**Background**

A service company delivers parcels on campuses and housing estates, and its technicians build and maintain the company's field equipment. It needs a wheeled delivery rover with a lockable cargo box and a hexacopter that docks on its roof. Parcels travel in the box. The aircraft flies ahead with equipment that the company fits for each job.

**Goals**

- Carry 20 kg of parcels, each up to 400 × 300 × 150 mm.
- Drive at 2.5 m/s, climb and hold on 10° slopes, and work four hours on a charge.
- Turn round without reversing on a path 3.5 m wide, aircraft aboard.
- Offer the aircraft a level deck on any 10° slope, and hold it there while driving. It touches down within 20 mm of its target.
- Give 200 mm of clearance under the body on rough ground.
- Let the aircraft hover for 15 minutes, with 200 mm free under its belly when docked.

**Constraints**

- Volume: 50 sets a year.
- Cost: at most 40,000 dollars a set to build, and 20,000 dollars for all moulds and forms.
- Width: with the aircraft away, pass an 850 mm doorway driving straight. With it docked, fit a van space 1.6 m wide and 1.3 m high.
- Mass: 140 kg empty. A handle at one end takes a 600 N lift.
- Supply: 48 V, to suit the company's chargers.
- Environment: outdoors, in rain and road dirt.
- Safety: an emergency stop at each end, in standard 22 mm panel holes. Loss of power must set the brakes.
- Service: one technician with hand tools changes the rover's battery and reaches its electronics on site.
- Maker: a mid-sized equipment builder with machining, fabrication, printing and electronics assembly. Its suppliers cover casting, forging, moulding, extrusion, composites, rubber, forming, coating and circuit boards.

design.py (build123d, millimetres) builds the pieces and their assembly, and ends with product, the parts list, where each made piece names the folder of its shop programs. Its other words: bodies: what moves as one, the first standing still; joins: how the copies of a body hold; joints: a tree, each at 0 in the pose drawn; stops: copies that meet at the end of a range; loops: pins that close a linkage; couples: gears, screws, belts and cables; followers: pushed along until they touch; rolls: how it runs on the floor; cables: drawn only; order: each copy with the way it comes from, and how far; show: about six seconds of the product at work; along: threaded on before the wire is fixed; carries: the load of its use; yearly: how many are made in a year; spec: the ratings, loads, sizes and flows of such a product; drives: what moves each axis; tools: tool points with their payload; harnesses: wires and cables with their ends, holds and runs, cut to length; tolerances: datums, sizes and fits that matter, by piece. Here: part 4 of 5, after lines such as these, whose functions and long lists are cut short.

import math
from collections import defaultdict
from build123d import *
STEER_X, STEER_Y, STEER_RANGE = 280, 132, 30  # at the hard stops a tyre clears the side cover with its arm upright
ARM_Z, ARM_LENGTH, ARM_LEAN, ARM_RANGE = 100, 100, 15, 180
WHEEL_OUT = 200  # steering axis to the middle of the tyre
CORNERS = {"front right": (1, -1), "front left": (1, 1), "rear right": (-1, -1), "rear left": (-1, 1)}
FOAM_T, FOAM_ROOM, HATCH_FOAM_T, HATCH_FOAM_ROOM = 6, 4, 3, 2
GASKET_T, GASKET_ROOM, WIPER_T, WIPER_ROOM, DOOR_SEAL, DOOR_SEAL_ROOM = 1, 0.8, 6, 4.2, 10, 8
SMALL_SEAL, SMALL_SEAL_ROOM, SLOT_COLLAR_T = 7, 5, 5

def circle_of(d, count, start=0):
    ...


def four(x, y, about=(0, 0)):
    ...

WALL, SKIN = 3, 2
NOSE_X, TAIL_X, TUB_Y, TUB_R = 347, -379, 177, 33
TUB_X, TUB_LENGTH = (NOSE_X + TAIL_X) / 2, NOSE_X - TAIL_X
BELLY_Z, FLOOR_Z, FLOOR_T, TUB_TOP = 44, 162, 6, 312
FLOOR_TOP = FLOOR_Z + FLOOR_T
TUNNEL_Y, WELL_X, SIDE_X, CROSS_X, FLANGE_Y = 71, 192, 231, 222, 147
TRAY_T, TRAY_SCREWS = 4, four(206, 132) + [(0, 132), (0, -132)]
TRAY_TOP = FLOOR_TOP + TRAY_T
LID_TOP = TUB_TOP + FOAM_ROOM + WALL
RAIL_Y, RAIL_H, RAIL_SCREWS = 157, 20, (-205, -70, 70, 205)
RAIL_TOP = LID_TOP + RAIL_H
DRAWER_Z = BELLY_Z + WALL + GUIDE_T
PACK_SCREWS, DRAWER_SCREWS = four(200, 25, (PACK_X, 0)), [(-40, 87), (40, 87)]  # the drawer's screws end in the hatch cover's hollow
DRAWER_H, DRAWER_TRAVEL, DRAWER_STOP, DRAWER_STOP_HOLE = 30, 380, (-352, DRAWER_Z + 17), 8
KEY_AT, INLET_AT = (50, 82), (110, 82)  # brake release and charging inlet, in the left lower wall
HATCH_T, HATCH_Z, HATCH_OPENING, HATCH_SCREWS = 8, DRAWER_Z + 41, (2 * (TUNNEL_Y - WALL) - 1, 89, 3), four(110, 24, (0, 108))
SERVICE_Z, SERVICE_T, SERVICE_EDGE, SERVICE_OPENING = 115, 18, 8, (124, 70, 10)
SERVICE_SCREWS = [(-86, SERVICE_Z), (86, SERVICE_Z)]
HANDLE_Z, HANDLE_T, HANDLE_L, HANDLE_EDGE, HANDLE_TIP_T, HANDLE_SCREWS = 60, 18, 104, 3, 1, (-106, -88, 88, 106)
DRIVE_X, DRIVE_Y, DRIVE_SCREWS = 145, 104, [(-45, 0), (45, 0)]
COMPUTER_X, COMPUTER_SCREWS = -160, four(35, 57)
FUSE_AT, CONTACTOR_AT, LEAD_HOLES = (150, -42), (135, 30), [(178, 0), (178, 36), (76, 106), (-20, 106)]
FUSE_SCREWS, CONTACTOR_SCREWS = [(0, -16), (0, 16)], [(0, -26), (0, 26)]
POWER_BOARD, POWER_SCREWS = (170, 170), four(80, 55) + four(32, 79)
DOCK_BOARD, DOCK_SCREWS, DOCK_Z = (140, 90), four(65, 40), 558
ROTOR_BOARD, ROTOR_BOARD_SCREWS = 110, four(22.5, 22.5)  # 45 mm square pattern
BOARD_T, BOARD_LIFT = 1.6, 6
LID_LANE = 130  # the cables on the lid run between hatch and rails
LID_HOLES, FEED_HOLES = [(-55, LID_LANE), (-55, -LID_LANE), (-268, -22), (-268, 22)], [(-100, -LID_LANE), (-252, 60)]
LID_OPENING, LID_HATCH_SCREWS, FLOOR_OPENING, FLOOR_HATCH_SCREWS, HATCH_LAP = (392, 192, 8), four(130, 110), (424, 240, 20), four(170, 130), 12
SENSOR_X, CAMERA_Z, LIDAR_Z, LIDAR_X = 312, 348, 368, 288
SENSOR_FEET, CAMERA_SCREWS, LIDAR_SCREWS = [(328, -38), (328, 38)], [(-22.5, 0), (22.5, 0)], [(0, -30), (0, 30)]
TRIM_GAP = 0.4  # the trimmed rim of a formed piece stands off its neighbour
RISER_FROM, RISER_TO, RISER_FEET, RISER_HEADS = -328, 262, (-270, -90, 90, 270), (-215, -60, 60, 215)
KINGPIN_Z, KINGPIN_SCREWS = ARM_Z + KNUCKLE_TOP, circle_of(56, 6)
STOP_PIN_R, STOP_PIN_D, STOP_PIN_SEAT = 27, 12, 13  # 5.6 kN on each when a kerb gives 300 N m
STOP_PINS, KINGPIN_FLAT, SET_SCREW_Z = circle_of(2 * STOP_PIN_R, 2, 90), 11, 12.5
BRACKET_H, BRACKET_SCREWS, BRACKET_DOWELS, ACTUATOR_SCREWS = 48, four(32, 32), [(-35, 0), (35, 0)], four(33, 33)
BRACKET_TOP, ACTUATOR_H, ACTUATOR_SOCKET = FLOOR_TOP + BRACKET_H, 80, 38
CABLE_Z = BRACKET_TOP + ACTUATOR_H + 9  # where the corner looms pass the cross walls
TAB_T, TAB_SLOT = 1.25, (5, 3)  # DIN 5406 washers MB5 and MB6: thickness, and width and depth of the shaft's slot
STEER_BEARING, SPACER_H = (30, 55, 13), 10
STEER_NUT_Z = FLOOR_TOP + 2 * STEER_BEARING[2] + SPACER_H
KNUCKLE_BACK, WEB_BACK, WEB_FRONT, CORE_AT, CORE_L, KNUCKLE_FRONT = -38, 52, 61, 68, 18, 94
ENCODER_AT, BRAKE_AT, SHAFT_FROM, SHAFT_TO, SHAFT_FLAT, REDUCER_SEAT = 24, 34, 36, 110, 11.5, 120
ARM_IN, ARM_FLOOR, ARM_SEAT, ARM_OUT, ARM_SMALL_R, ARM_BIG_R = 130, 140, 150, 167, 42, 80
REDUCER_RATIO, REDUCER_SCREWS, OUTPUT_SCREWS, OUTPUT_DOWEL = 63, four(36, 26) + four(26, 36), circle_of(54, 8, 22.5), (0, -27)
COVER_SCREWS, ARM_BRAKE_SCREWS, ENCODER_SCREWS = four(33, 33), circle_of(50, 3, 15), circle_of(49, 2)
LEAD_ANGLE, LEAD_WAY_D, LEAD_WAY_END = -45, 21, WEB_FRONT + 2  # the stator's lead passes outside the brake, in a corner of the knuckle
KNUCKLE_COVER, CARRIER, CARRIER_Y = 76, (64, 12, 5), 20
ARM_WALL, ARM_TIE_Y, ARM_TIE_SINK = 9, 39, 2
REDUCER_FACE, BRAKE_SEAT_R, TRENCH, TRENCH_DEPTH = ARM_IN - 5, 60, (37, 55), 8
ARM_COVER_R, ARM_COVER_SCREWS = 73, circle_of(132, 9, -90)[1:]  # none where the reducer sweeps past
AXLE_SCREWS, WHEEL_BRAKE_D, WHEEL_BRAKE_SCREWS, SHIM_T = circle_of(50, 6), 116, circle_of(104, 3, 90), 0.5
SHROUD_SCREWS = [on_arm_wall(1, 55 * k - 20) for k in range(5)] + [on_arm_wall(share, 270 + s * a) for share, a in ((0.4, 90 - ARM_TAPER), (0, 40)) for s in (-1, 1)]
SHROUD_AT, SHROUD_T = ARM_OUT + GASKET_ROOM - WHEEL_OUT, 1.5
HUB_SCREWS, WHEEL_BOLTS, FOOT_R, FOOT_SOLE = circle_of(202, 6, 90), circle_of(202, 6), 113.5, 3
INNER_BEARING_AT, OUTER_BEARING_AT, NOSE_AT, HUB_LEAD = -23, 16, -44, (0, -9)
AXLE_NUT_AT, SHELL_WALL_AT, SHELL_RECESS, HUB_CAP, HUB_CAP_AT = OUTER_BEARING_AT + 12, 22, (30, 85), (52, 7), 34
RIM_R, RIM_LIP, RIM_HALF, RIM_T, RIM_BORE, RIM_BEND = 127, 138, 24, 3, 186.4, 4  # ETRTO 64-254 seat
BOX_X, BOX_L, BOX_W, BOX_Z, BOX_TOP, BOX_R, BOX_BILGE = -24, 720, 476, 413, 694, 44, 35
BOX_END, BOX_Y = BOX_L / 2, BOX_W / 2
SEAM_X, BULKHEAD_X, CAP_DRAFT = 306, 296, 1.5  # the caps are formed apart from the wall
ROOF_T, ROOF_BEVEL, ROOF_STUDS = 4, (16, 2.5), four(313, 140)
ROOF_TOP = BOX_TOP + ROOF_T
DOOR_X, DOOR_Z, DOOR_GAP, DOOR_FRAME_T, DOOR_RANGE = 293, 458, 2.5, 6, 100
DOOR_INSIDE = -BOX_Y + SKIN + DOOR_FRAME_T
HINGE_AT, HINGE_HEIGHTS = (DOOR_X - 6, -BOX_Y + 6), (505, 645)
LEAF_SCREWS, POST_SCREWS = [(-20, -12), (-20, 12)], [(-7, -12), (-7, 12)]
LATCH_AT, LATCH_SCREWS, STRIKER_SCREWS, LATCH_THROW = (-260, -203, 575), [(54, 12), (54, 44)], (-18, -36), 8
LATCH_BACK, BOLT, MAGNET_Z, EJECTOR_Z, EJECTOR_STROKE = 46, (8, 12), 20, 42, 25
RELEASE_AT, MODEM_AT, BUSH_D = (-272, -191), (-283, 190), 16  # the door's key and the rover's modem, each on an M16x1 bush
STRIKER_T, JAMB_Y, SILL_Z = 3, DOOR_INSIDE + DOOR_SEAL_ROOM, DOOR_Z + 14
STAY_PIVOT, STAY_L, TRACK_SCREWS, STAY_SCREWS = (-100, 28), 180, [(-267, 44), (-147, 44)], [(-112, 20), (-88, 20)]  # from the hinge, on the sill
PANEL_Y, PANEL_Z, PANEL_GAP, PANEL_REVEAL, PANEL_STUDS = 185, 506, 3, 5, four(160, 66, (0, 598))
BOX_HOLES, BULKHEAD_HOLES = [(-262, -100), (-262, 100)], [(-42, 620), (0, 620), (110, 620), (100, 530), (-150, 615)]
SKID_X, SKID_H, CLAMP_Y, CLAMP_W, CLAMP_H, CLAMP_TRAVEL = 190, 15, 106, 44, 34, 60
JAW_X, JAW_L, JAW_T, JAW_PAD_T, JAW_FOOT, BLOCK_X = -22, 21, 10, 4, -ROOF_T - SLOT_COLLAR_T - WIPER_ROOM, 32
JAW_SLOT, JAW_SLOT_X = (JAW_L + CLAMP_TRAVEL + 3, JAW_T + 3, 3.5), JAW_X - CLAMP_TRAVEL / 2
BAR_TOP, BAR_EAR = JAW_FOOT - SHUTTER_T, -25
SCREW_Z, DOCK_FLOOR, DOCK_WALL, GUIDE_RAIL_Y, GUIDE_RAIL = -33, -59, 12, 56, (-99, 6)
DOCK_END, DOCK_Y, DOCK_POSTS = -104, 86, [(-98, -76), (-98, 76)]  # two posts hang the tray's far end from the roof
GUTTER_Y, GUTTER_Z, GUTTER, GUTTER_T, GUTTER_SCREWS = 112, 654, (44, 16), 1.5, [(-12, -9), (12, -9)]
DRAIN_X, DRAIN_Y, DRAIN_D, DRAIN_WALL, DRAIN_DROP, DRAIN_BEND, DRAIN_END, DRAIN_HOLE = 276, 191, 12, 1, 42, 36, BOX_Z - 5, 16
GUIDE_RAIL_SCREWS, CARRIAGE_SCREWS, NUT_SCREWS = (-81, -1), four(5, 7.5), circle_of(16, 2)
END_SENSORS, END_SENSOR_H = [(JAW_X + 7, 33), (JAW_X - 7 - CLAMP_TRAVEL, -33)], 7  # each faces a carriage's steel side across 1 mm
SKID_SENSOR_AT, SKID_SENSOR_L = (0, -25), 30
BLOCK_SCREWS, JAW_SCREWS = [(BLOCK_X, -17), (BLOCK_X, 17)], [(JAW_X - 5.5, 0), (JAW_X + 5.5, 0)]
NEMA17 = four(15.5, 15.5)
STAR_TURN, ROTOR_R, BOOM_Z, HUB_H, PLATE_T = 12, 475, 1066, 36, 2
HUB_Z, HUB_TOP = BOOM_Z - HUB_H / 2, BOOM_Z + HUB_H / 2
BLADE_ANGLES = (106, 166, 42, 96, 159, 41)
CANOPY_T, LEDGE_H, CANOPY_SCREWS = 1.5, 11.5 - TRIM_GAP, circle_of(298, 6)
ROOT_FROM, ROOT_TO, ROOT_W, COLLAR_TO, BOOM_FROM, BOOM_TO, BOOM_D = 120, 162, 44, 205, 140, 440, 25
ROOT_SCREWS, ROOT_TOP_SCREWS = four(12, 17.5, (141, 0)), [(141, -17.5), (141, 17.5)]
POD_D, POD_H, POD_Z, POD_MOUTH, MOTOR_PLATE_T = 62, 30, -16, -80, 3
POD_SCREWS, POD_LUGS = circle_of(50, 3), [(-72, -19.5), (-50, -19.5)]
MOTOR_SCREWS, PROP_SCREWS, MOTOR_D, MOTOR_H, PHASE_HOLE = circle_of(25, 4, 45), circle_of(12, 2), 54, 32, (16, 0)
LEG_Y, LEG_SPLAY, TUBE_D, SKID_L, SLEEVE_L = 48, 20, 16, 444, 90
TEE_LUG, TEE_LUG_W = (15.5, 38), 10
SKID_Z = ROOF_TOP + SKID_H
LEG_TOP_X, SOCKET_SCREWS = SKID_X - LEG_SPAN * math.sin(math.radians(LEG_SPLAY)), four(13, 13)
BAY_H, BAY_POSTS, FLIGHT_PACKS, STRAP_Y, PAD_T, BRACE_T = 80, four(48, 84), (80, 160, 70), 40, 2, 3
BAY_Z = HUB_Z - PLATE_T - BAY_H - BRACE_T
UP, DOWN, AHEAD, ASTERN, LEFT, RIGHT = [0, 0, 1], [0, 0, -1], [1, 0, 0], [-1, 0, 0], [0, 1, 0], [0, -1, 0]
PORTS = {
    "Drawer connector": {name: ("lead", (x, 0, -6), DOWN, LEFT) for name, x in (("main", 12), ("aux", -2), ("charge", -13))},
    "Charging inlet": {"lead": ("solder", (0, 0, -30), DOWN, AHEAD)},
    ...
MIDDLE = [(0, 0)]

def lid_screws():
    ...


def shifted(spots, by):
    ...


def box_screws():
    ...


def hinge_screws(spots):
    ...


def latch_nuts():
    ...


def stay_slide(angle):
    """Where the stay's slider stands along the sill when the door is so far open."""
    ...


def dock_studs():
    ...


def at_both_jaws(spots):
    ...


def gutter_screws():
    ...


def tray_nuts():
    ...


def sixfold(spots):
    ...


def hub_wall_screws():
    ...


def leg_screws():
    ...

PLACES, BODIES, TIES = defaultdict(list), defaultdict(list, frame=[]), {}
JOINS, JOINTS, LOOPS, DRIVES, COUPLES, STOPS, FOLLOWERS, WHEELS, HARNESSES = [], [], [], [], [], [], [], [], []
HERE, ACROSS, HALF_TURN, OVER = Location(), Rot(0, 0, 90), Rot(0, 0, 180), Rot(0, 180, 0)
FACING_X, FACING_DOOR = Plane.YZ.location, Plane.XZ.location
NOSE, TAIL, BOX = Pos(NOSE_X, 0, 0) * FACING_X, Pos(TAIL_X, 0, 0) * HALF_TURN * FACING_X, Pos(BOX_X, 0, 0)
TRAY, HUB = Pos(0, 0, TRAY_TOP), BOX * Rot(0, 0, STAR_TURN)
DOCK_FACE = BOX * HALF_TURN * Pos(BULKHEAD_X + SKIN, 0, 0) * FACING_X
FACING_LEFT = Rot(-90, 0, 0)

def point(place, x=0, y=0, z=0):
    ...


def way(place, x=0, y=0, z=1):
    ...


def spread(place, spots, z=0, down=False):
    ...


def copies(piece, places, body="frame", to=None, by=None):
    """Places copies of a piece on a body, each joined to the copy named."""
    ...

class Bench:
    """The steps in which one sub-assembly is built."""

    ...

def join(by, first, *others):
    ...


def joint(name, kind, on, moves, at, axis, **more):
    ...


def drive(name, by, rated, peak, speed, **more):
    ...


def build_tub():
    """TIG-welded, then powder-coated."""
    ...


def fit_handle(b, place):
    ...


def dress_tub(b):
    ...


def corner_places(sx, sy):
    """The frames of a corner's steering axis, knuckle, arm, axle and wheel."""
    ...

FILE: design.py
def build_corner(main, name, sx, sy):
    S, K, A, X, W = corner_places(sx, sy)
    knuckle, rotor, arm, wheel = (f"{name} {link}" for link in ("knuckle", "arm rotor", "arm", "wheel"))
    out, inward = way(K), way(K, z=-1)

    # The arm drive, in the knuckle
    b = Bench(f"{name} corner", knuckle)
    housing = b.put("Knuckle", K)
    b.unit({"Arm brake": knuckle, "Arm brake disc": rotor}, K, inward, 100)
    b.screws("Button", 4, 16, spread(K, ARM_BRAKE_SCREWS, WEB_FRONT), travel=55)
    stator = b.put("Arm stator", K * Pos(0, 0, CORE_AT), out, to=housing, by="glue")
    spindle = Bench(f"{name} rotor shaft", rotor)
    shaft = spindle.put("Rotor shaft", K)
    inner, outer = spindle.bearing("Rotor bearing", K * Pos(0, 0, WEB_FRONT - 7), rotor, knuckle, inward)  # pressed on by its inner ring
    magnets = spindle.put("Arm rotor", K * Pos(0, 0, CORE_AT), out, to=shaft, by="glue")
    b.fit(spindle, out, 70)
    join("press", inner, shaft)
    join("glue", outer, housing)  # a sliding fit, with retaining compound
    _, input_, output = b.unit({"Reducer case": knuckle, "Reducer input": rotor, "Reducer output": arm}, K, out)
    b.screws("Cap", 5, 35, spread(K, REDUCER_SCREWS, REDUCER_SEAT), travel=45)
    PLACES["Reducer output"][-1] = A
    crank = Bench(f"{name} eccentric arm", arm)
    link = crank.put("Eccentric arm", A)
    crank.press("Diamond pin", spread(A, [OUTPUT_DOWEL], ARM_IN, True), link)  # to its shoulder, lands across the arm, with an anvil under the pocket's floor
    b.fit(crank, out)  # spigot and pin slip on, so no press acts through the reducer's bearing
    b.screws("Cap", 6, 20, spread(A, OUTPUT_SCREWS, ARM_FLOOR), arm, 50)
    guard = b.put("Wire tube", A, out, 150, arm, link, "glue")
    b.ties({arm: A * Pos(0, ARM_TIE_Y, ARM_FLOOR - ARM_TIE_SINK) * ACROSS}, link, arm)
    _, code = b.unit({"Arm encoder": knuckle, "Arm encoder ring": arm}, K, inward, 80)
    join("glue", code, guard)
    b.screws("Cap", 3, 8, spread(K, ENCODER_SCREWS, BRAKE_AT - 3, True), travel=80)
    b.put("Loom carrier", K * Pos(0, CARRIER_Y, KNUCKLE_BACK), inward)
    b.put("Knuckle gasket", K * Pos(0, 0, KNUCKLE_BACK - GASKET_ROOM), inward)
    b.put("Knuckle cover", K * Pos(0, 0, KNUCKLE_BACK - GASKET_ROOM - SKIN), inward)
    b.screws("Button", 4, 10, spread(K, COVER_SCREWS, KNUCKLE_BACK - GASKET_ROOM - SKIN, True))
    b.put("Kingpin", S * Pos(0, 0, KINGPIN_Z), UP)  # its flange, like the reducer's two, is bedded in flange sealant
    b.screws("Cap", 6, 16, spread(S, KINGPIN_SCREWS, KINGPIN_Z + 6))
    b.several("Stop pin", spread(S, STOP_PINS, KINGPIN_Z - STOP_PIN_SEAT), UP, to=housing, by="press")  # reamed through flange and knuckle; the bracket, 1 mm above, keeps them in

    # The hub motor, on the arm
    axle = b.put("Axle", X, out, body=arm)
    b.screws("Cap", 5, 12, spread(X, AXLE_SCREWS, ARM_FLOOR + 6 - WHEEL_OUT), arm, 45)
    b.put("Wear sleeve", X * Pos(0, 0, NOSE_AT), out, 90, arm, axle, "press")  # carries the seal's lip over the keyway
    b.unit({"Wheel brake": arm, "Wheel brake disc": wheel}, X, out, 100)
    PLACES["Wheel brake disc"][-1] = W
    b.screws("Cap", 4, 20, spread(X, WHEEL_BRAKE_SCREWS, ARM_SEAT + 11 - WHEEL_OUT), arm, 30)
    for piece in ("Shroud gasket", "Wheel shroud"):
        b.put(piece, X * Pos(0, 0, SHROUD_AT), out, 90, arm)
    b.screws("Button", 4, 10, spread(X, SHROUD_SCREWS, SHROUD_AT + SHROUD_T), arm)
    side = Bench(f"{name} hub plate", wheel)
    plate = side.put("Hub plate", W)
    side.put("Hub seal", W * Pos(0, 0, NOSE_AT), inward, to=plate, by="press")
    side.put("V-ring", W * Pos(0, 0, SHROUD_AT + SHROUD_T), inward, to=plate, by="press")
    first = side.bearing("Wheel bearing", W * Pos(0, 0, INNER_BEARING_AT), arm, wheel, out)
    b.fit(side, out, 100)
    windings = b.put("Wheel stator", X, out, body=arm)  # its lead goes ahead of it, down the keyway and out of the arm's window
    b.put("Bearing shim", X * Pos(0, 0, OUTER_BEARING_AT - SHIM_T), out, body=arm)  # chosen so that the inner rings stand as far apart as the outer ones
    cup = Bench(f"{name} hub shell", wheel)
    shell = cup.put("Hub shell", W)
    second = cup.bearing("Wheel bearing", W * Pos(0, 0, OUTER_BEARING_AT), arm, wheel, inward)
    poles = cup.put("Wheel magnet ring", W, inward, to=shell, by="glue")
    b.fit(cup, out)
    join("press", first[1], plate)
    join("press", second[1], shell)
    b.screws("Cap", 4, 16, spread(W, HUB_SCREWS, -RIM_T), wheel)
    b.put("Axle tab washer", X * Pos(0, 0, AXLE_NUT_AT), out, body=arm)
    b.put("Axle lock nut", X * Pos(0, 0, AXLE_NUT_AT + TAB_T), out, body=arm)
    b.press("Hub cap", [W * Pos(0, 0, HUB_CAP_AT)], shell, wheel)
    b.put("Keyway sealant", X * Pos(0, 0, NOSE_AT), body=arm, to=axle, by="glue", in_place="poured")  # through the arm's window
    for piece, z in (("Arm gasket", 0), ("Arm cover", SKIN)):  # they slide in behind the reducer
        b.put(piece, A * Pos(0, ARM_LENGTH, ARM_IN - GASKET_ROOM - z), body=arm, path=[way(A, z=-1), way(A, 0, 160, 0)])
    b.screws("Button", 4, 8, spread(A * Pos(0, ARM_LENGTH), ARM_COVER_SCREWS, ARM_IN - GASKET_ROOM - SKIN, True), arm)

    # The steering, on the tub. Its bearings are push fits, back to back, preloaded by the lock nut.
    seat = Bench(f"{name} bracket")
    bracket = seat.put("Corner bracket", S * Pos(0, 0, FLOOR_TOP))
    seat.bearing("Kingpin bearing", S * Pos(0, 0, STEER_NUT_Z - STEER_BEARING[2]), knuckle, "frame", DOWN)
    seat.put("Bearing spacer", S * Pos(0, 0, FLOOR_TOP + STEER_BEARING[2]), DOWN)
    seat.bearing("Kingpin bearing", S * Pos(0, 0, FLOOR_TOP), knuckle, "frame", DOWN)
    seat.press("Dowel", spread(S, BRACKET_DOWELS, FLOOR_TOP + 12, True), bracket)
    main.fit(seat, UP, 150)
    main.screws("Cap", 8, 20, spread(S, BRACKET_SCREWS, FLOOR_Z, True))
    main.fit(b, path=[[0, 0, -80], [0, sy * 150, 0]])
    main.put("Kingpin tab washer", S * Pos(0, 0, STEER_NUT_Z), UP, 110, knuckle)
    main.put("Kingpin lock nut", S * Pos(0, 0, STEER_NUT_Z + TAB_T), UP, 110, knuckle)
    actuator = main.unit({"Steering actuator": "frame", "Steering output": knuckle}, S * Pos(0, 0, BRACKET_TOP), UP, 100)
    main.screws("Cap", 6, 20, spread(S, ACTUATOR_SCREWS, BRACKET_TOP + 8))
    main.fasten("Set screw", S * Pos(0, -KINGPIN_FLAT - 10, BRACKET_TOP + SET_SCREW_Z) * FACING_DOOR, 35, knuckle)  # through the hole in the case, with thread lock
    main.ties({f"{name} actuator": Pos(sx * (STEER_X - 30), sy * STEER_Y, BRACKET_TOP + ACTUATOR_H)}, actuator[0])

    joint(f"{name} steering", "hinge", "frame", knuckle, point(S, z=FLOOR_TOP), UP, range=[-STEER_RANGE, STEER_RANGE])
    joint(arm, "hinge", knuckle, arm, point(K, z=ARM_IN), [0, sx, 0], range=[-ARM_LEAN, ARM_RANGE - ARM_LEAN])
    joint(rotor, "hinge", knuckle, rotor, point(K, z=CORE_AT), [0, sx, 0])
    joint(wheel, "hinge", arm, wheel, point(W), LEFT)
    COUPLES.append({"follows": rotor, "drive": arm, "ratio": -REDUCER_RATIO, "between": [input_, output], "unit": True})
    drive(f"{name} steering", actuator, 78, 156, 90, brake=True)  # the hub motor's peak puts 46 N m on it, a 50 mm step 56 N m, and the blow of a kerb 300 N m
    drive(arm, [stator, magnets], 50, 130, 90, brake=True)
    drive(wheel, [windings, poles], 15, 45, 810, brake=True)  # the four brakes give 509 N; laden, on the steepest slope allowed (10 degrees), it pulls 242 N


def fit_wheel(main, name, sx, sy):
    W, wheel = corner_places(sx, sy)[4], f"{name} wheel"
    out, feet = way(W), circle_of(2 * FOOT_R, 3, 90)
    rim = Bench(f"{name} inner rim", wheel)
    rim.press("Clinch nut M4", spread(W, feet, -RIM_T, True), rim.put("Rim half", W * OVER))
    main.fit(rim, out, 90)
    WHEELS.append([wheel, main.put("Tyre", W, out, 90, wheel)])
    main.put("Rim half", W, out, body=wheel)
    main.screws("Cap", 6, 16, spread(W, WHEEL_BOLTS, RIM_T), wheel)
    disc = Bench(f"{name} wheel cover", wheel)
    cover = disc.put("Wheel cover", W)
    disc.several("Cover foot", [W * Rot(0, 0, 90 + 60 * k) for k in range(6)], way(W, z=-1), to=cover, by="glue")
    main.fit(disc, out)
    main.screws("Cap", 4, 12, spread(W, feet, RIM_T + FOOT_SOLE), wheel, 55)


def fit_electronics(main):
    b = Bench("electronics")
    tray = b.put("Electronics tray", TRAY)
    b.press("Standoff M3x10", spread(TRAY, POWER_SCREWS, -TRAY_T), tray, side=-1)
    b.grommets("Tray grommet", spread(TRAY, LEAD_HOLES), tray)
    b.put("Power board", TRAY * Pos(0, 0, BOARD_LIFT), UP)
    b.screws("Button", 3, 8, spread(TRAY, POWER_SCREWS, BOARD_LIFT + BOARD_T))
    for name, (sx, sy) in CORNERS.items():
        place = TRAY * Pos(sx * DRIVE_X, sy * DRIVE_Y) * Rot(0, 0, 90 - 90 * sy)
        servo = b.put("Servo drive", place, UP)
        b.screws("Button", 4, 8, spread(place, DRIVE_SCREWS, 4))
        b.ties({f"{name} drive": place * Pos(20 * sx * sy, -26, 28)}, servo)
    b.ties({"aux": TRAY * Pos(112, 59), "front": TRAY * Pos(112, -59), "rear": TRAY * Pos(-104, 59), "aux sill": TRAY * Pos(157, 59),
            "front sill": TRAY * Pos(178, -60)}, tray)
    for piece, at, spots in [("Computer", (COMPUTER_X, 0), COMPUTER_SCREWS), ("Main fuse", FUSE_AT, FUSE_SCREWS), ("Contactor", CONTACTOR_AT, CONTACTOR_SCREWS)]:
        b.put(piece, TRAY * Pos(*at), UP)
        b.screws("Button", 4, 8, spread(TRAY * Pos(*at), spots, 4))
    b.ties({"computer": TRAY * Pos(COMPUTER_X - 22, 51, 33) * Rot(-90, 0, 0)}, "Computer-1")
    main.fit(b, UP, 150)
    main.screws("Cap", 4, 10, spread(TRAY, TRAY_SCREWS))

    b = Bench("battery drawer")
    hatch = b.put("Battery hatch", TAIL)
    b.put("Battery gasket", TAIL * Pos(0, HATCH_Z, HATCH_FOAM_ROOM), AHEAD, to=hatch, by="glue")
    b.put("Hatch cover", TAIL * Pos(0, HATCH_Z + 11, HATCH_T), ASTERN, to=hatch, by="glue")
    fit_handle(b, Pos(TAIL_X - HATCH_T, 0, HANDLE_Z) * HALF_TURN)
    b.screws("Cap", 6, 20, spread(TAIL, [(y, HANDLE_Z) for y in HANDLE_SCREWS], 0, True))
    b.put("Battery drawer", HERE, AHEAD)
    b.screws("Button", 5, 8, spread(TAIL, DRAWER_SCREWS, HATCH_FOAM_ROOM - SKIN, True))
    b.put("Battery", Pos(0, 0, DRAWER_Z + SKIN), UP, 100)
    b.screws("Button", 5, 8, spread(HERE, PACK_SCREWS, DRAWER_Z, True))
    main.fit(b, ASTERN, 530)
    main.press("Drawer stop", [Pos(DRAWER_STOP[0], TUNNEL_Y, DRAWER_STOP[1]) * FACING_LEFT], "Left lower wall-1")
    main.screws("Countersunk", 5, 16, spread(TAIL, HATCH_SCREWS, HATCH_T))


def close_base(main):
    b = Bench("service hatch")
    hatch = b.put("Service hatch", NOSE)
    b.put("Service gasket", NOSE * Pos(0, SERVICE_Z, HATCH_FOAM_ROOM), ASTERN, to=hatch, by="glue")
    main.fit(b, AHEAD)
    main.screws("Cap", 4, 16, spread(NOSE, SERVICE_SCREWS, 7), travel=30)
    main.put("Lid gasket", Pos(0, 0, TUB_TOP + FOAM_ROOM / 2), UP)
    main.several("Lid spacer", spread(HERE, lid_screws(), TUB_TOP), UP, 20)
    b, top = Bench("lid"), Pos(0, 0, LID_TOP)
    lid = b.put("Lid", top)
    b.press("Standoff M4x8", spread(top, LID_HATCH_SCREWS, -WALL), lid, side=-1)
    b.put("Lid hatch seal", top, UP, to=lid, by="glue")
    b.ties({f"{name} {k}": top * Pos(x, y) for name, (_, y) in zip(("lidar", "camera"), LID_HOLES) for k, x in enumerate((30, 150))}, lid)
    b.ties({"lidar 2": top * Pos(226, 88) * ACROSS, "camera 2": top * Pos(250, -110), "rear camera": top * Pos(-282, 88) * Rot(0, 0, 120), "dock": top * Pos(-200, -LID_LANE)}, lid)
    for name, end in (("front", HERE), ("rear", Pos(2 * TUB_X, 0, 0) * HALF_TURN)):
        b.press("Clinch nut M4", spread(end, SENSOR_FEET, LID_TOP - WALL, True), lid)
        stand, scanner, eye = Bench(f"{name} sensor bracket"), end * Pos(LIDAR_X, 0, LIDAR_Z), end * Pos(SENSOR_X, 0, CAMERA_Z) * FACING_X
        stand.press("Clinch nut M3", spread(scanner, LIDAR_SCREWS, -SKIN, True), stand.put("Sensor bracket", end))
        b.fit(stand, UP)
        b.screws("Button", 4, 8, spread(end, SENSOR_FEET, LID_TOP + SKIN))
        b.put("Camera", eye, way(eye))
        b.screws("Cap", 3, 8, spread(eye, CAMERA_SCREWS, -SKIN, True))
        b.put("Lidar", scanner, UP)
        b.screws("Button", 3, 8, spread(scanner, LIDAR_SCREWS, 3))
    main.fit(b, UP)
    main.grommets("Lid grommet", spread(top, LID_HOLES), lid)
    main.grommets("Feed grommet", spread(top, FEED_HOLES), lid)

    middle, riser, channels = (RISER_FROM + RISER_TO) / 2, Bench("riser"), []
    for y, turn in ((RAIL_Y, HERE), (-RAIL_Y, HALF_TURN)):
        main.put("Deck rail", Pos(0, y, LID_TOP), UP)
        main.screws("Cap", 4, 20, spread(top, [(x, y) for x in RAIL_SCREWS], 6), travel=40)
        for x in RISER_FEET[::-1]:
            main.put("Slot nut", Pos(middle + x, y, RAIL_TOP - 3), ASTERN, x + 320)
    skirt = riser.put("Front skirt", HERE)
    for y, turn in ((RAIL_Y, HERE), (-RAIL_Y, HALF_TURN)):  # skirts and window are bonded with elastic tape
        channels.append(riser.put("Riser channel", Pos(middle, y, (RAIL_TOP + BOX_Z) / 2) * turn, way(turn, 0, -1, 0), to=skirt, by="glue"))
        riser.press("Clinch nut M6", spread(HERE, [(middle + x, y) for x in RISER_HEADS], BOX_Z - SKIN, True), channels[-1])
    rear = riser.put("Rear skirt", HALF_TURN, ASTERN)
    join("glue", rear, *channels)
    riser.put("Sensor window", HERE, UP, 100, to=skirt, by="glue")
    neck = riser.put("Rear neck", HALF_TURN, UP, 100, to=rear, by="glue")
    cover = riser.put("Neck cover", Pos(0, 0, BOX_Z - HATCH_FOAM_ROOM) * HALF_TURN, UP, to=neck, by="glue")
    riser.put("Neck seal", Pos(RISER_FROM - 10, 0, BOX_Z - HATCH_FOAM_ROOM), UP, to=cover, by="glue")
    main.fit(riser, UP, 150)
    main.screws("Button", 6, 12, spread(HERE, [(middle + x, y) for x in RISER_FEET for y in (-RAIL_Y, RAIL_Y)], RAIL_TOP + SKIN))


def through_the_door(steps):
    for step in steps:
        step["aside"] = {copy: [2 * DOOR_X, -DOOR_X, 0] for copy in BODIES["door"]}


def fit_end_panel(main, name, turn):
    face, b = BOX * turn * Pos(BOX_END, 0, 0) * FACING_X, Bench(f"{name} end panel")
    b.press("Panel stud", spread(face, PANEL_STUDS, 0, True), b.put("End panel", face), side=-1)  # pressed in before coating
    b.several("Panel spacer", spread(face, PANEL_STUDS, -SKIN, True), way(face, z=-1))
    main.fit(b, way(face), 80)
    main.screws("Button", 4, 10, spread(face, PANEL_STUDS, BULKHEAD_X - BOX_END, True))
    through_the_door(main.steps[-len(PANEL_STUDS):])


def fit_hatches(main):
    """Fuses, contactor, drives and computer lie under these two, eight screws behind the locked door."""
    first = len(main.steps)
    for piece, z, spots in (("Lid hatch", LID_TOP + SMALL_SEAL_ROOM, LID_HATCH_SCREWS), ("Floor hatch", BOX_Z + SKIN, FLOOR_HATCH_SCREWS)):
        main.put(piece, Pos(0, 0, z), path=[[0, 0, SILL_Z + 50 - z], [BOX_X, 0, 0], [0, -BOX_W, 0]])
        main.screws("Button", 4, 8, spread(HERE, spots, z + SKIN))
    through_the_door(main.steps[first:])


def fit_box(main):
    b = Bench("box")
    wall = b.put("Box wall", BOX)
    ends = [(BOX * turn, b.put(piece, BOX * turn, way(turn, 1, 0, 0), to=wall, by="weld")) for piece, turn in (("Front bulkhead", HERE), ("Rear bulkhead", HALF_TURN))]
    heel, step = BOX * Pos(*HINGE_AT, SILL_Z), Bench("door sill")
    sill = step.put("Door sill", BOX)
    step.press("Clinch nut M4", spread(heel, TRACK_SCREWS, -SKIN, True), sill)
    jamb = b.put("Door jamb", BOX * Pos(0, JAMB_Y, 0) * FACING_DOOR, UP, 290)
    b.fit(step, UP, 280)
    join("weld", jamb, wall, sill, "Front bulkhead-1", "Rear bulkhead-1")
    b.put("Key release", BOX * Pos(*RELEASE_AT, BOX_Z), DOWN, 35)  # opens the door without power
    b.put("Bush nut", BOX * Pos(*RELEASE_AT, BOX_Z + SKIN), UP, 35)
    b.press("Clinch nut M4", spread(DOCK_FACE, latch_nuts()), "Rear bulkhead-1")
    b.press("Standoff M3x8", spread(DOCK_FACE * Pos(0, DOCK_Z), DOCK_SCREWS, -SKIN), "Rear bulkhead-1", side=-1)
    b.grommets("Box grommet", spread(DOCK_FACE, BULKHEAD_HOLES), "Rear bulkhead-1")
    b.grommets("Box grommet", spread(BOX, BOX_HOLES, BOX_Z + SKIN), wall)
    b.grommets("Drain grommet", spread(BOX, four(DRAIN_X, DRAIN_Y)[:2], BOX_Z + SKIN), wall)
    b.press("Clinch nut M4", spread(HERE, FLOOR_HATCH_SCREWS, BOX_Z, True), wall)
    mounts = {"bulkhead": (-BOX_HOLES[0][1], 470), "network 1": (-BOX_HOLES[1][1], 510), "network 2": (-MODEM_AT[1], 610)}
    b.ties({name: DOCK_FACE * Pos(*spot, -SKIN) * OVER * ACROSS for name, spot in mounts.items()}, "Rear bulkhead-1")
    b.put("Dock board", DOCK_FACE * Pos(0, DOCK_Z, BOARD_LIFT), ASTERN)
    b.screws("Button", 3, 8, spread(DOCK_FACE * Pos(0, DOCK_Z), DOCK_SCREWS, BOARD_LIFT + BOARD_T))
    for end, bulkhead in ends:
        b.press("Clinch nut M4", spread(end * FACING_X, gutter_screws(), BULKHEAD_X + SKIN), bulkhead)
        face, shell = end * Pos(TRIM_GAP, 0) * FACING_X, Bench(f"cap on {bulkhead}")
        cap = shell.put("Box cap", face * Pos(0, 0, SEAM_X), to=bulkhead, by="glue")  # elastic polyurethane
        land = shell.put("Panel jamb", face * Pos(0, 0, BOX_END - SKIN), way(face, z=-1), to=cap, by="glue")
        shell.put("Panel gasket", face * Pos(0, 0, BOX_END - SKIN - SMALL_SEAL_ROOM - TRIM_GAP), way(face), to=land, by="glue")
        b.fit(shell, way(face))
    b.put("Visor", BOX * Pos(BOX_END + TRIM_GAP + 0.1, 0, BOX_Z) * FACING_X, AHEAD, to="Box cap-1", by="glue")
    b.put("Door seal", BOX * Pos(0, JAMB_Y, 0) * FACING_DOOR, RIGHT, to=jamb, by="glue")

    door, lock = Bench("door", "door"), BOX * Pos(*LATCH_AT)
    skin = door.put("Door", BOX * Pos(0, -BOX_Y, 0) * FACING_DOOR)
    frame = door.put("Door frame", BOX * Pos(0, DOOR_INSIDE, 0) * FACING_DOOR, LEFT, to=skin, by="glue")
    door.put("Door magnet", BOX * Pos(LATCH_AT[0], DOOR_INSIDE, LATCH_AT[2] + MAGNET_Z) * FACING_LEFT, LEFT, to=frame, by="glue")
    door.put("Striker", lock, LEFT)
    door.screws("Button", 4, 8, spread(lock * FACING_DOOR, [(0, z) for z in STRIKER_SCREWS], LATCH_AT[1] - DOOR_INSIDE - STRIKER_T, True))
    for z in HINGE_HEIGHTS:
        pivot = BOX * Pos(*HINGE_AT, z)
        hinge = door.unit({"Hinge post": "frame", "Hinge leaf": "door"}, pivot, LEFT)
        door.screws("Button", 4, 8, spread(pivot * FACING_DOOR, LEAF_SCREWS, -5, True))
    b.fit(door, RIGHT)
    b.several("Washer M4", spread(BOX * FACING_DOOR, hinge_screws(POST_SCREWS), -JAMB_Y - WALL, True), LEFT, 20)
    b.screws("Button", 4, 8, spread(BOX * FACING_DOOR, hinge_screws(POST_SCREWS), -JAMB_Y - WALL - 0.8, True))
    track, stay, _ = b.unit({"Stay track": "frame", "Stay arm": "door stay", "Stay bracket": "door"}, heel, path=[[0, 60, 0], [0, 0, 240]])
    b.screws("Button", 4, 8, spread(heel, TRACK_SCREWS, 2))
    b.screws("Button", 4, 8, spread(heel * FACING_DOOR, STAY_SCREWS, -5, True), "door", 70, 240)
    *latch, ejector = b.unit({"Door latch": "frame", "Latch bolt": "latch bolt", "Latch ejector": "door ejector"}, lock, path=[[0, 0, 8], [12, 0, 0], [0, 30, 0], [0, 0, 140]])
    b.screws("Button", 4, 8, spread(DOCK_FACE, latch_nuts(), -SKIN - 3, True))
    main.fit(b, UP)
    main.screws("Button", 6, 12, spread(BOX, box_screws(), BOX_Z + SKIN))
    for side, s in (("right", -1), ("left", 1)):
        G, g = BOX * Pos(0, s * GUTTER_Y, GUTTER_Z), Bench(f"{side} gutter")
        trough, plates = g.put("Gutter", G), [G * turn * Pos(BULKHEAD_X - SKIN, 0) * FACING_X for turn in (HERE, HALF_TURN)]
        for plate in plates:
            g.put("Gutter end", plate, way(plate), to=trough, by="weld")
        g.put("Drain pipe", G * Pos(DRAIN_X, 0) * Rot(0, 0, 90 - 90 * s), DOWN, to=trough, by="weld")
        main.fit(g, UP, 300)
        for plate in plates:
            main.screws("Button", 4, 8, spread(plate, GUTTER_SCREWS, 0, True), travel=45, drop=80, across=-s * GUTTER[0])

    joint("latch", "slide", "frame", "latch bolt", point(lock), UP, range=[0, LATCH_THROW])
    joint("door", "hinge", "frame", "door", point(pivot), UP, range=[0, DOOR_RANGE], after={"latch": LATCH_THROW}, holds_by=hinge)
    joint("door stay", "hinge", "door", "door stay", point(heel, *STAY_PIVOT, 10), UP)
    joint("door ejector", "slide", "frame", "door ejector", point(lock, z=EJECTOR_Z), RIGHT, range=[0, EJECTOR_STROKE])
    FOLLOWERS.append({"joint": "door ejector", "between": [ejector, frame], "toward": 1})
    LOOPS.append({"between": ["frame", "door stay"], "type": "slot", "at": point(heel, stay_slide(0), STAY_PIVOT[1], 6), "axis": UP, "along": AHEAD})
    STOPS.append({"joint": "door", "at": DOOR_RANGE, "between": [stay, track]})
    drive("latch", latch, 60, 90, 20)  # seal and ejector load the bolt sideways with 23 N

def fit_roof(main):
    b = Bench("roof")
    lane = -BULKHEAD_HOLES[0][0]
    roof = b.put("Roof", BOX * Pos(0, 0, BOX_TOP))
    b.several("Roof stud", spread(BOX, ROOF_STUDS, ROOF_TOP, True), UP, 20, to=roof, by="press")  # pressed in before coating
    b.several("Dock stud", spread(BOX, dock_studs(), ROOF_TOP, True), UP, 20, to=roof, by="press")
    b.several("Dock post", spread(BOX, dock_studs(), BOX_TOP, True), DOWN, 20)
    b.put("Modem", BOX * Pos(*MODEM_AT, ROOF_TOP), UP)
    b.put("Bush nut", BOX * Pos(*MODEM_AT, BOX_TOP) * OVER, DOWN)
    b.several("Skid sensor", spread(BOX, shifted(circle_of(2 * SKID_X, 2), SKID_SENSOR_AT), ROOF_TOP), DOWN, to=roof, by="glue")
    for slot in spread(BOX, four(SKID_X, CLAMP_Y, (JAW_SLOT_X, 0)), BOX_TOP):
        collar = b.put("Slot collar", slot, DOWN, to=roof, by="glue")
        b.put("Slot seal", slot * Pos(0, 0, (WIPER_T - WIPER_ROOM) / 2 - SLOT_COLLAR_T), DOWN, to=collar, by="glue")
    b.ties({f"roof {k}": BOX * Pos(x, lane, BOX_TOP) * OVER for k, x in ((1, -96), (2, 4))}, roof)
    for name, x in (("front clamp", SKID_X), ("rear clamp", -SKID_X)):
        C, spindle = BOX * Pos(x, 0, ROOF_TOP), f"{name} screw"
        t = Bench(f"{name} drive")
        under = C * Pos(-38, 0, DOCK_FLOOR - WALL) * OVER
        tray = t.put("Clamp tray", C)
        t.press("Clinch nut M3", spread(C, tray_nuts(), DOCK_FLOOR - WALL, True), tray)
        t.ties({name: under, **({"lane": under * Pos(0, lane)} if x < 0 else {})}, tray)
        for y in (-GUIDE_RAIL_Y, GUIDE_RAIL_Y):
            rail = C * Pos(0, y, DOCK_FLOOR)
            t.step(copies("Guide rail", [rail]) + copies("Guide carriage", [rail * Pos(JAW_X, 0)], name), UP)
            t.screws("Cap", 3, 8, spread(rail, [(s, 0) for s in GUIDE_RAIL_SCREWS], 3))
        t.several("End sensor", spread(C, END_SENSORS, DOCK_FLOOR), UP)
        t.screws("Button", 3, 12, spread(C, END_SENSORS, DOCK_FLOOR + END_SENSOR_H))
        slider, flange = Bench(f"{name} crossbar", name), C * Pos(JAW_X + 10, 0, SCREW_Z) * FACING_X
        bar = slider.put("Crossbar", C * Pos(JAW_X, 0))
        nut = slider.put("Lead nut", flange, AHEAD)
        slider.screws("Cap", 3, 10, spread(flange, NUT_SCREWS, 3.5))
        t.fit(slider, UP)
        t.screws("Cap", 3, 10, [p for y in (-GUIDE_RAIL_Y, GUIDE_RAIL_Y) for p in spread(C * Pos(JAW_X, y), CARRIAGE_SCREWS, DOCK_FLOOR + 17)], name, 45)
        face = C * Pos(DOCK_WALL + WALL, 0, SCREW_Z) * HALF_TURN * FACING_X
        motor = t.unit({"Clamp stepper": "frame", "Lead screw": spindle}, face, AHEAD, 145)
        t.screws("Cap", 3, 8, spread(face, NEMA17, WALL), travel=9)
        t.several("Slot shutter", spread(C, at_both_jaws(MIDDLE), BAR_TOP), ASTERN, 170, body=name, to=bar, by="glue")  # bedded in sealant
        b.fit(t, DOWN)
        b.several("Clamp block", spread(C, at_both_jaws(MIDDLE)), UP)
        b.screws("Cap", 5, 16, spread(C, at_both_jaws(BLOCK_SCREWS), -ROOF_T - WALL, True))
        b.screws("Button", 4, 10, spread(C, DOCK_POSTS, DOCK_FLOOR - WALL, True))
        for side, y in (("right", -CLAMP_Y), ("left", CLAMP_Y)):
            hook = Bench(f"{name} {side} jaw", name)
            jaw = hook.put("Clamp jaw", C * Pos(0, y))
            hook.put("Jaw liner", C * Pos(JAW_X + JAW_L / 2, y, SKID_H - 1) * FACING_X, AHEAD, to=jaw, by="glue")
            b.fit(hook, UP)
            b.screws("Cap", 4, 20, spread(C * Pos(0, y), JAW_SCREWS, BAR_EAR, True), name)
        joint(name, "slide", "frame", name, point(C, JAW_X, 0, DOCK_FLOOR + 5), ASTERN, range=[0, CLAMP_TRAVEL])
        joint(spindle, "hinge", "frame", spindle, point(face), AHEAD)
        COUPLES.append({"follows": spindle, "drive": name, "ratio": 180, "between": [motor[1], nut], "unit": True})
        drive(name, motor, 100, 200, 15)
    main.fit(b, UP, 80)
    # Polyurethane sealant all round, which fills the joint over the caps too; gutters and clamps come out through the door.
    join("glue", roof, "Box wall-1", "Front bulkhead-1", "Rear bulkhead-1", "Door jamb-1", "Panel jamb-1", "Panel jamb-2")
    for turn in (HERE, HALF_TURN):  # through the end panels' openings
        for piece, z in (("Washer M5", 0), ("Lock nut M5", 1)):
            main.several(piece, spread(BOX * turn, ROOF_STUDS[:2], BOX_TOP - SKIN - z, True), path=[[0, 0, -40], way(turn, 80, 0, 0)])


def boom_place(k):
    return HUB * Rot(0, 0, 60 * k) * Pos(0, 0, BOOM_Z)


def build_boom(k):
    B, rotor = boom_place(k), f"rotor {k + 1}"
    P, out = B * Pos(ROTOR_R, 0), way(B, 1, 0, 0)
    M = P * Pos(0, 0, POD_Z + POD_H + MOTOR_PLATE_T)
    b = Bench(f"aircraft arm {k + 1}", "aircraft")
    root = b.put("Arm root", B)
    boom = b.put("Arm tube", B * Pos(BOOM_FROM, 0) * FACING_X, out, 80, to=root, by="glue")
    pod = b.put("Motor housing", P, out, to=boom, by="clamp")
    b.screws("Cap", 3, 16, spread(P * FACING_DOOR, POD_LUGS, 6))
    b.several("Lock nut M3", spread(P * FACING_DOOR, POD_LUGS, -6, True), way(P, 0, 1, 0), 20)
    b.put("Speed controller", P * Pos(4, 0, POD_Z + 2.5), UP, to=pod, by="glue")
    head = Bench(f"rotor motor {k + 1}", "aircraft")
    head.put("Motor plate", M * Pos(0, 0, -MOTOR_PLATE_T))
    motor = head.unit({"Rotor motor": "aircraft", "Rotor bell": rotor}, M, UP)
    PLACES["Rotor bell"][-1] = M * Rot(0, 0, BLADE_ANGLES[k] - STAR_TURN - 60 * k)
    head.screws("Button", 3, 6, spread(M, MOTOR_SCREWS, -MOTOR_PLATE_T, True))
    b.fit(head, UP)
    b.screws("Cap", 3, 35, spread(P, POD_SCREWS, POD_Z, True))
    joint(rotor, "hinge", "aircraft", rotor, point(M), DOWN if k % 2 else UP)
    drive(rotor, motor, 0.4, 0.9, 36000)
    return b


def build_aircraft():
    b, low, high = Bench("aircraft", "aircraft"), HUB * Pos(0, 0, HUB_Z), HUB * Pos(0, 0, HUB_TOP + PLATE_T)
    plate = b.put("Lower plate", low)
    b.press("Standoff M3x8", spread(low, ROTOR_BOARD_SCREWS, -PLATE_T), plate, side=-1)
    b.several("Bay post", spread(BOX, BAY_POSTS, BAY_Z + BRACE_T), DOWN, 20)
    b.screws("Button", 3, 8, spread(BOX, BAY_POSTS, HUB_Z))
    for name, turn in (("front", HERE), ("rear", HALF_TURN)):
        G, gear = BOX * turn, Bench(f"{name} landing gear", "aircraft")
        line = G * Pos(SKID_X, 0, SKID_Z)
        skid = gear.put("Skid", line * FACING_DOOR * Pos(0, 0, -SKID_L / 2))
        legs = {}
        for s in (-1, 1):
            foot = line * Pos(0, s * LEG_Y) * Rot(0, -LEG_SPLAY, 0)
            tee = gear.put("Skid tee", foot, way(G, 0, s, 0), 210, to=skid, by="glue")
            legs[s] = gear.put("Leg", foot * Pos(0, 0, 12), way(foot), to=tee, by="glue")
            gear.screws("Cap", 3, 16, spread(foot * FACING_DOOR, [TEE_LUG], TEE_LUG_W / 2))
            gear.several("Lock nut M3", spread(foot * FACING_DOOR, [TEE_LUG], -TEE_LUG_W / 2, True), way(foot, 0, 1, 0), 20)
            gear.put("Skid sleeve", line * Rot(-90 * s, 0, 0) * Pos(0, 0, SKID_L / 2), way(G, 0, s, 0), 110, to=skid, by="glue")
        join("glue", gear.put("Leg brace", G * Pos(0, 0, BAY_Z), way(foot), 100), *legs.values())
        for s, leg in legs.items():
            gear.put("Leg socket", G * Pos(LEG_TOP_X, s * LEG_Y, HUB_Z - PLATE_T), way(foot), to=leg, by="glue")
        b.fit(gear, DOWN)
    b.tapping(spread(BOX, leg_screws(), HUB_Z))
    b.ties({f"hub {k}": low * Pos(x, 84) * ACROSS for k, x in enumerate((-10, 10), 1)}, plate)
    b.put("Distribution board", low * Pos(0, 0, BOARD_LIFT), UP)
    b.screws("Button", 3, 8, spread(low, ROTOR_BOARD_SCREWS, BOARD_LIFT + BOARD_T))
    for k in range(6):
        b.fit(build_boom(k), UP)
        b.screws("Cap", 3, 8, spread(boom_place(k), ROOT_SCREWS, -HUB_H / 2 - PLATE_T, True))
    middle = HUB * Pos(0, 0, BOOM_Z)
    b.several("Hub side wall", [middle * turn * flip * Rot(0, 0, -60) for turn in (HERE, HALF_TURN) for flip in (HERE, OVER)], UP)
    b.several("Hub end wall", [middle, middle * HALF_TURN], UP)
    b.tapping(spread(low, hub_wall_screws(), -PLATE_T, True))

    bay = Bench("battery bay", "aircraft")
    shelf = bay.put("Bay plate", BOX * Pos(0, 0, BAY_Z))
    bay.put("Battery pad", BOX * Pos(0, 0, BAY_Z), UP, to=shelf, by="glue")
    packs = [bay.put("Flight battery", BOX * Pos(s * FLIGHT_PACKS[0] / 4, 0, BAY_Z + PAD_T), UP, 80) for s in (-1, 1)]
    for strap in bay.several("Battery strap", spread(BOX, [(0, -STRAP_Y), (0, STRAP_Y)], BAY_Z + (FLIGHT_PACKS[2] + PAD_T - PLATE_T) / 2), in_place="tied"):
        join("tie", strap, shelf, *packs)
    b.fit(bay, DOWN, 90)
    b.screws("Button", 3, 12, spread(BOX, BAY_POSTS, BAY_Z - PLATE_T, True))
    b.put("Landing camera", low * Pos(0, -158, -PLATE_T) * OVER, DOWN, to=plate, by="glue")

    deck = Bench("flight deck", "aircraft")
    upper = deck.put("Upper plate", high * Pos(0, 0, -PLATE_T))
    deck.press("Standoff M3x12", spread(high, CANOPY_SCREWS, -PLATE_T), upper, side=-1)
    pad = deck.put("Damping pad", high, UP, to=upper, by="glue")
    deck.put("Flight controller", high * Pos(0, 0, 4), UP, to=pad, by="glue")
    deck.put("Satellite receiver", high * Pos(0, -105), UP, to=upper, by="glue")
    deck.put("Radio", high * Pos(0, 107), UP, to=upper, by="glue")
    deck.ties({"deck": high * Pos(20, -88, -PLATE_T) * Rot(0, 0, 60) * OVER}, upper)
    b.fit(deck, UP)
    b.screws("Button", 3, 8, spread(high, sixfold(ROOT_TOP_SCREWS)))
    b.put("Canopy", high * Pos(0, 0, TRIM_GAP), UP)
    b.screws("Button", 3, 8, spread(high, CANOPY_SCREWS, TRIM_GAP + LEDGE_H))
    for k, bell in enumerate(PLACES["Rotor bell"]):
        b.put("Propeller CW" if k % 2 else "Propeller CCW", bell * Pos(0, 0, MOTOR_H), UP, body=f"rotor {k + 1}")
        b.screws("Cap", 3, 16, spread(bell, PROP_SCREWS, MOTOR_H + 10), f"rotor {k + 1}")
    # It lands by RTK and its camera on the flat roof, within 30 mm across and 23 mm along the skids; the jaws then push it square against the blocks.
    # If they don't shut with both skids seen, they open and it lands again. The rover drives only with the aircraft so clamped, or reported in the air by its radio.
    joint("take-off", "slide", "frame", "aircraft", point(BOX, z=SKID_Z), UP, range=[0, 300], comes_out=True, holds_by="load", after={"front clamp": CLAMP_TRAVEL, "rear clamp": CLAMP_TRAVEL})
    return b


LINE = Bench("rover")
LINE.fit(build_tub())
dress_tub(LINE)
for corner_name, corner_signs in CORNERS.items():
    build_corner(LINE, corner_name, *corner_signs)
fit_electronics(LINE)
for corner_name, corner_signs in CORNERS.items():
    fit_wheel(LINE, corner_name, *corner_signs)
close_base(LINE)
fit_box(LINE)
fit_roof(LINE)
fit_end_panel(LINE, "front", HERE)
fit_end_panel(LINE, "rear", HALF_TURN)
fit_hatches(LINE)
LINE.fit(build_aircraft(), UP, aside={copy: [-CLAMP_TRAVEL, 0, 0] for copy in BODIES["front clamp"] + BODIES["rear clamp"]})  # it lands with the jaws open


# ================================================================ Wiring
def place_of(copy):
    piece, number = copy.rsplit("-", 1)
    return PLACES[piece][int(number) - 1]


def port(copy, name="lead", **more):
    place, (kind, mouth, out, row) = place_of(copy), PORTS[copy.rsplit("-", 1)[0]][name]
    return {"on": copy, "by": kind, "at": point(place, *mouth), "out": way(place, *out), "row": way(place, *row), **more}


def plug(name, ref, **more):
    return {"board": f"{name} board-1", "ref": ref, **more}


def tie(name, bundle, **more):
    place = place_of(TIES[name])
    return {"tie": TIES[name], "at": point(place, z=5.2 + bundle / 2), "along": way(place, *AHEAD), **more}


def wires(first, second, nets, size, amps, start=1, to=1):
    """Wires on pins that follow each other, given as {net: colour}."""
    return [[net, f"{first}.{start + k}", f"{second}.{to + k}", f"{size} {colour}", amps] for k, (net, colour) in enumerate(nets.items())]


def feed(first, second, rail, size, amps, start=1):
    """A supply and the CAN pair."""
    return wires(first, second, {rail: "red", "GND": "black"}, size, amps, start) + wires(first, second, {"CANH": "yellow", "CANL": "green"}, "AWG24", 0.05, start + 2, 3)


def screened(first, second, nets, start, to=1):
    """A miniature screened torsion cable; pins follow each other from start, unless a list gives them."""
    pins = start if isinstance(start, list) else range(start, start + len(nets))
    cores = [[net, str(pin), str(to + k), colour, 0.1] for k, (pin, (net, colour)) in enumerate(zip(pins, nets.items()))]
    return {"kind": f"{len(nets)}x0.05 screened twisted-pair robot cable", "d": 2.6 if len(nets) > 5 else 2.2, "from": first, "to": second, "cores": cores}


def harness(name, after, ends, holds, runs, single=(), cables=()):
    conductors = {kind: found for kind, found in (("wires", single), ("cables", cables)) if found}
    HARNESSES.append({"name": name, "after": after, "ends": ends, "holds": holds, "runs": runs, **conductors})


def covered(cover, *via):
    return {"via": list(via), "cover": cover}


def wire_supply():
    (x, y), (_, aux_y), key, dump = LEAD_HOLES
    pack = lambda name: port("Drawer connector-1", name, after="Drawer connector-1")
    harness("Battery lead", "@electronics",
            {"pack": pack("main"), "fuse": port("Main fuse-1", "in"), "contactor": port("Contactor-1", "out"), "board": plug("Power", "J1")},
            {"a": {"at": [x, y, 182], "along": UP}, "b": {"at": [96, 0, 234], "along": AHEAD}},
            [["pack", 100, [x - 8, y - 5, 122], [x, y, 160], "a"], ["a", 105, [184, -8, 208], [200, -26, 204], [196, -42, 190], "fuse"],
             ["a", 125, [168, -2, 222], [135, -4, 234], "b"], ["contactor", 43, [118, 4, 226], "b"], ["b", 42, "board"]],
            [["BAT", "pack.2", "fuse.1", "AWG12 silicone red", 28], ["GND", "pack.1", "board.1", "AWG12 silicone black", 28], ["+48V", "contactor.1", "board.2", "AWG12 silicone red", 28]])
    harness("Fuse link", "@electronics", {"fuse": port("Main fuse-1", "out"), "contactor": port("Contactor-1", "in")}, {},
            [["fuse", 66, "contactor"]], [["BAT_F", "fuse.1", "contactor.1", "AWG12 silicone red", 28]])
    harness("Coil lead", "@electronics", {"board": plug("Power", "J7"), "coil": port("Contactor-1", "coil")}, {},
            [covered("twisted", "board", 85, [62, 15, 204], [88, 17, 198], "coil")], wires("board", "coil", {"COIL_K": "red", "COIL_N": "black"}, "AWG24", 0.35))
    harness("Auxiliary lead", "@electronics", {"board": plug("Power", "J6", fitted_in_place=True), "pack": pack("aux")}, {"t": tie("aux", 4.4), "u": tie("aux sill", 4.4)},
            [covered("twisted", "board", 85, [78, 42, 210], [90, 57, 190], "t", 46, "u", 150, [180, 54, 192], [x, aux_y, 180], [x, aux_y, 160], [x - 6, 16, 120], "pack")],
            feed("board", "pack", "AUX", "AWG22", 3.5) + wires("board", "pack", {"WAKE": "white", "WAKE_RET": "grey"}, "AWG24", 0.01, 5, 5))
    harness("Charging lead", "Charging inlet-1", {"inlet": port("Charging inlet-1", pitch=7, after="Handle-1"), "pack": pack("charge")}, {"t": tie("belly", 5.4)},
            [["inlet", 75, "t", 145, [180, 50, 78], [172, 20, 102], "pack"]], wires("inlet", "pack", {"CHARGE": "red", "GND": "black"}, "AWG16 silicone", 10))
    harness("Brake release lead", "@electronics", {"board": plug("Power", "J13", keyed="each reaches only its own socket"), "key": port("Key switch-1", pitch=6, after="Handle-1")},
            {"t": tie("key", 3, after="Handle-1")},
            [covered("twisted", "board", 150, [70, 90, 206], [*key, 180], [*key, 160], [70, 150, 142], "t", 135, [12, 140, 120], [KEY_AT[0] - 6, 122, 86], "key")],
            wires("board", "key", {"COIL_P": "red", "COIL_K": "white", "PUSH": "orange"}, "AWG24", 0.4))
    harness("Chopper lead", "@electronics",
            {"board": plug("Power", "J12", fitted_in_place=True), "sense": plug("Power", "J14"), "chopper": port("Brake chopper-1", after="Brake chopper-1")},
            {"y": {"at": [*dump, TRAY_TOP + 14], "along": UP}}, [covered("sleeve", "chopper", 112, [*dump, FLOOR_Z], "y"), ["y", 72, "board"], ["y", 50, "sense"]],
            wires("board", "chopper", {"GND": "black", "DUMP": "red"}, "AWG16 silicone", 14) + wires("sense", "chopper", {"HOT": "white", "GND": "grey"}, "AWG24 silicone", 0.01, 1, 3))
    harness("Computer lead", "@electronics", {"board": plug("Power", "J10"), "computer": port("Computer-1", "supply")}, {},
            [covered("twisted", "board", 55, [-82, 0, 214], "computer")], feed("board", "computer", "+12V_PC", "AWG22", 2))
    for k, (ref, s) in enumerate((("J15", -1), ("J16", 1)), 1):
        harness(f"Gauge lead {k}", "@electronics", {"board": plug("Power", ref, fitted_in_place=True, keyed="each reaches only its own socket"), "gauge": port(f"Charge gauge-{k}", after=f"Charge gauge-{k}")}, {},
                [covered("twisted", "board", 120, [20 - 12 * s, 104 * s, 204], "gauge")], wires("board", "gauge", {"KEY": "red", "GND": "black"}, "AWG24", 0.01))


def phase_wires(axis, first, second):
    return wires(first, second, {f"{axis}_U": "yellow", f"{axis}_V": "green", f"{axis}_W": "blue"}, "AWG16 PTFE flex", 9)


def brake_wires(axis):
    return wires(f"{axis} signals", f"{axis}_brake", {f"{axis}_BRAKE": "brown", f"{axis}_BRAKE_RET": "grey"}, "AWG26 PTFE flex", 0.75)


def sensor_nets(axis):
    """Supply, Hall sensors and encoder, on pins 3 to 9 of a drive's signal plug; the last pin of each plug takes the screens."""
    return {f"{axis}_5V": "red", f"{axis}_0V": "black"}, {f"{axis}_H1": "yellow", f"{axis}_H2": "green", f"{axis}_H3": "blue"}, {f"{axis}_A": "white", f"{axis}_B": "violet"}


def arm_cables():
    supply, halls, pair = sensor_nets("arm")
    return [screened("arm signals", "arm_motor", supply | halls, 3, 4), screened("arm signals", "encoder", supply | pair, [3, 4, 8, 9])]


def wheel_cable(first, second, start):
    supply, halls, pair = sensor_nets("wheel")
    return [screened(first, second, supply | halls | pair, start)]


def corner_feed(k):
    """Two contacts for each pole of the drive, a fuse of its own for the steering, and the stop's second channel to both."""
    rail, bus = [(f"+48V_{k}", "red"), ("GND", "black")], [("CANH", "yellow"), ("CANL", "green")]
    columns = [("drive", 1, rail, "AWG16 silicone", 7.5), ("drive", 2, rail, "AWG16 silicone", 7.5), ("drive", 3, bus, "AWG24", 0.05), ("drive", 4, [("STO", "violet"), ("RELEASE", "orange")], "AWG24", 0.4),
               ("steering", 1, [("STO", "violet")], "AWG24", 0.02), ("steering", 2, bus, "AWG24", 0.05), ("steering", 3, [(f"STEER_{k}", "red"), ("GND", "black")], "AWG20", 4.2)]
    return [[net, f"board.{column + 7 * row}", f"{end}.{pin + row * (4 if end == 'drive' else 3)}", f"{size} {colour}", amps]
            for column, (end, pin, nets, size, amps) in enumerate(columns, 1) for row, (net, colour) in enumerate(nets)]


def wire_corner(k, name, sx, sy):
    S, K, A, X, _ = corner_places(sx, sy)
    at = lambda x, y, z: [sx * x, sy * y, z]
    harness(f"{name} supply", "@electronics",
            {"board": plug("Power", f"J{k + 1}", keyed="each reaches only its own corner"), "drive": port(f"Servo drive-{k}", "supply"), "steering": port(f"Steering actuator-{k}", "supply")},
            {"y": {"at": at(88, 74, 230), "along": at(1, 0.5, 0)}, "t": tie(f"{name} drive", 4.2)},
            [covered("braid", "board", 60, "y"), covered("twisted", "y", 80, at(128, 96, 234), "drive"), covered("twisted", "y", 85, "t", 150, at(CROSS_X, 58, 232), at(262, 52, 250), "steering")],
            corner_feed(k))
    # The loom twists along the steering axis, and along the arm's axis, where it is tied untwisted with the arm at mid-range: 90 degrees each way.
    # Its four small plugs pass the kingpin's bore in turn, so a corner comes off whole.
    # It meets the hub motor's lead in two inline pairs under the arm cover; both lift 100 mm out of their trench to be plugged.
    link, loom, lead = f"Eccentric arm-{k}", f"{name} loom", f"{name} hub motor lead"
    trench = lambda angle, r=46: A * Pos(0, ARM_LENGTH, ARM_IN + TRENCH_DEPTH - 3.5) * Rot(0, 0, angle) * Pos(r, 0)
    taped = lambda angle: {"by": "tape", "on": link, "at": point(trench(angle), z=0.6), "along": way(trench(angle), *LEFT), "after": f"Keyway sealant-{k}"}
    pairs = lambda other, s: {end: {"on": link, "by": kind, "at": point(trench(angle, 43.5)), "out": way(trench(angle), 0, s, 0), "row": way(trench(angle), *AHEAD), "mates": f"{other}.{end}",
                                    "fitted_in_place": True, "after": f"Keyway sealant-{k}"} for end, kind, angle in (("phases", "MR30", 120), ("sensors", "PicoBlade 8", 55))}
    as_fitted = lambda unit, **more: port(f"{unit}-{k}", after=f"{unit}-{k}", **more)
    plugs = {end: port(f"Servo drive-{k}", end, after="@electronics", keyed="labelled arm and wheel") for end in PORTS["Servo drive"] if end != "supply"}
    (beside,) = circle_of(68, 1, LEAD_ANGLE)
    harness(loom, f"Knuckle-{k}",
            {**plugs, "arm_motor": as_fitted("Arm stator"), "arm_brake": as_fitted("Arm brake"), "encoder": as_fitted("Arm encoder"), "wheel_brake": as_fitted("Wheel brake"), **pairs(lead, 1)},
            {"y": {"at": at(DRIVE_X + 14, DRIVE_Y + 26, 258), "along": at(1, 0, 1)}, "top": tie(f"{name} actuator", 8, after="@electronics"),
             "post": {"tie": f"Loom carrier-{k}", "at": point(K, 0, CARRIER_Y, -0.8), "along": UP, "after": f"Loom carrier-{k}"},
             "arm": tie(f"{name} arm", 5.4, after=f"Axle-{k}"), "trench": taped(195)},
            [*([end, 60, "y"] for end in plugs),
             ["y", 110, at(CROSS_X, STEER_Y, CABLE_Z - 2), "top", 210, at(272, STEER_Y, CABLE_Z - 4), point(S, z=CABLE_Z - 30), point(S, z=KINGPIN_Z), "post"],
             ["post", 105, point(K, 6, -10, -2), point(K, 19, -21, 16), point(K, *beside, BRAKE_AT + 8), "arm_motor"],
             ["post", 70, point(K, -10, -6, 4), "arm_brake"], ["post", 50, point(K, 9, -2, 4), "encoder"],
             ["post", 200, point(K, 0, 5, 6), point(K, z=ENCODER_AT + 4), point(K, z=ARM_FLOOR - 4), point(A, 0, 14, ARM_SEAT + 2), "arm"],
             ["arm", 76, point(A, -5, 54, ARM_FLOOR + 4), point(A, -24, 61, ARM_IN + 5), "trench"],
             ["trench", 51, "phases"], ["trench", 119, *(point(trench(angle, 52.5)) for angle in (150, 120, 95)), "sensors"],
             ["arm", 66, point(A, 12, 20, ARM_SEAT + 3), point(A, 28, 28, ARM_SEAT + 5), "wheel_brake"]],
            phase_wires("arm", "arm phases", "arm_motor") + phase_wires("wheel", "wheel phases", "phases") + brake_wires("arm") + brake_wires("wheel"),
            arm_cables() + wheel_cable("wheel signals", "sensors", 3))
    harness(lead, f"Wheel stator-{k}", {"motor": port(f"Wheel stator-{k}"), **pairs(loom, -1)},
            {"hub": {"by": f"Keyway sealant-{k}", "at": point(X, *HUB_LEAD, NOSE_AT + 4), "along": way(X), "after": f"Keyway sealant-{k}"}, "trench": taped(-10)},
            [covered("shrink", "motor", 34, "hub", 98, point(X, 0, -14, -60), point(A, 1, 68, ARM_IN + 4), point(A, 22, 60, ARM_IN + 4), "trench"),
             ["trench", 50, "sensors"], ["trench", 102, *(point(trench(angle, 52)) for angle in (30, 55, 75)), "phases"]],
            phase_wires("wheel", "motor", "phases"), wheel_cable("motor", "sensors", 4))
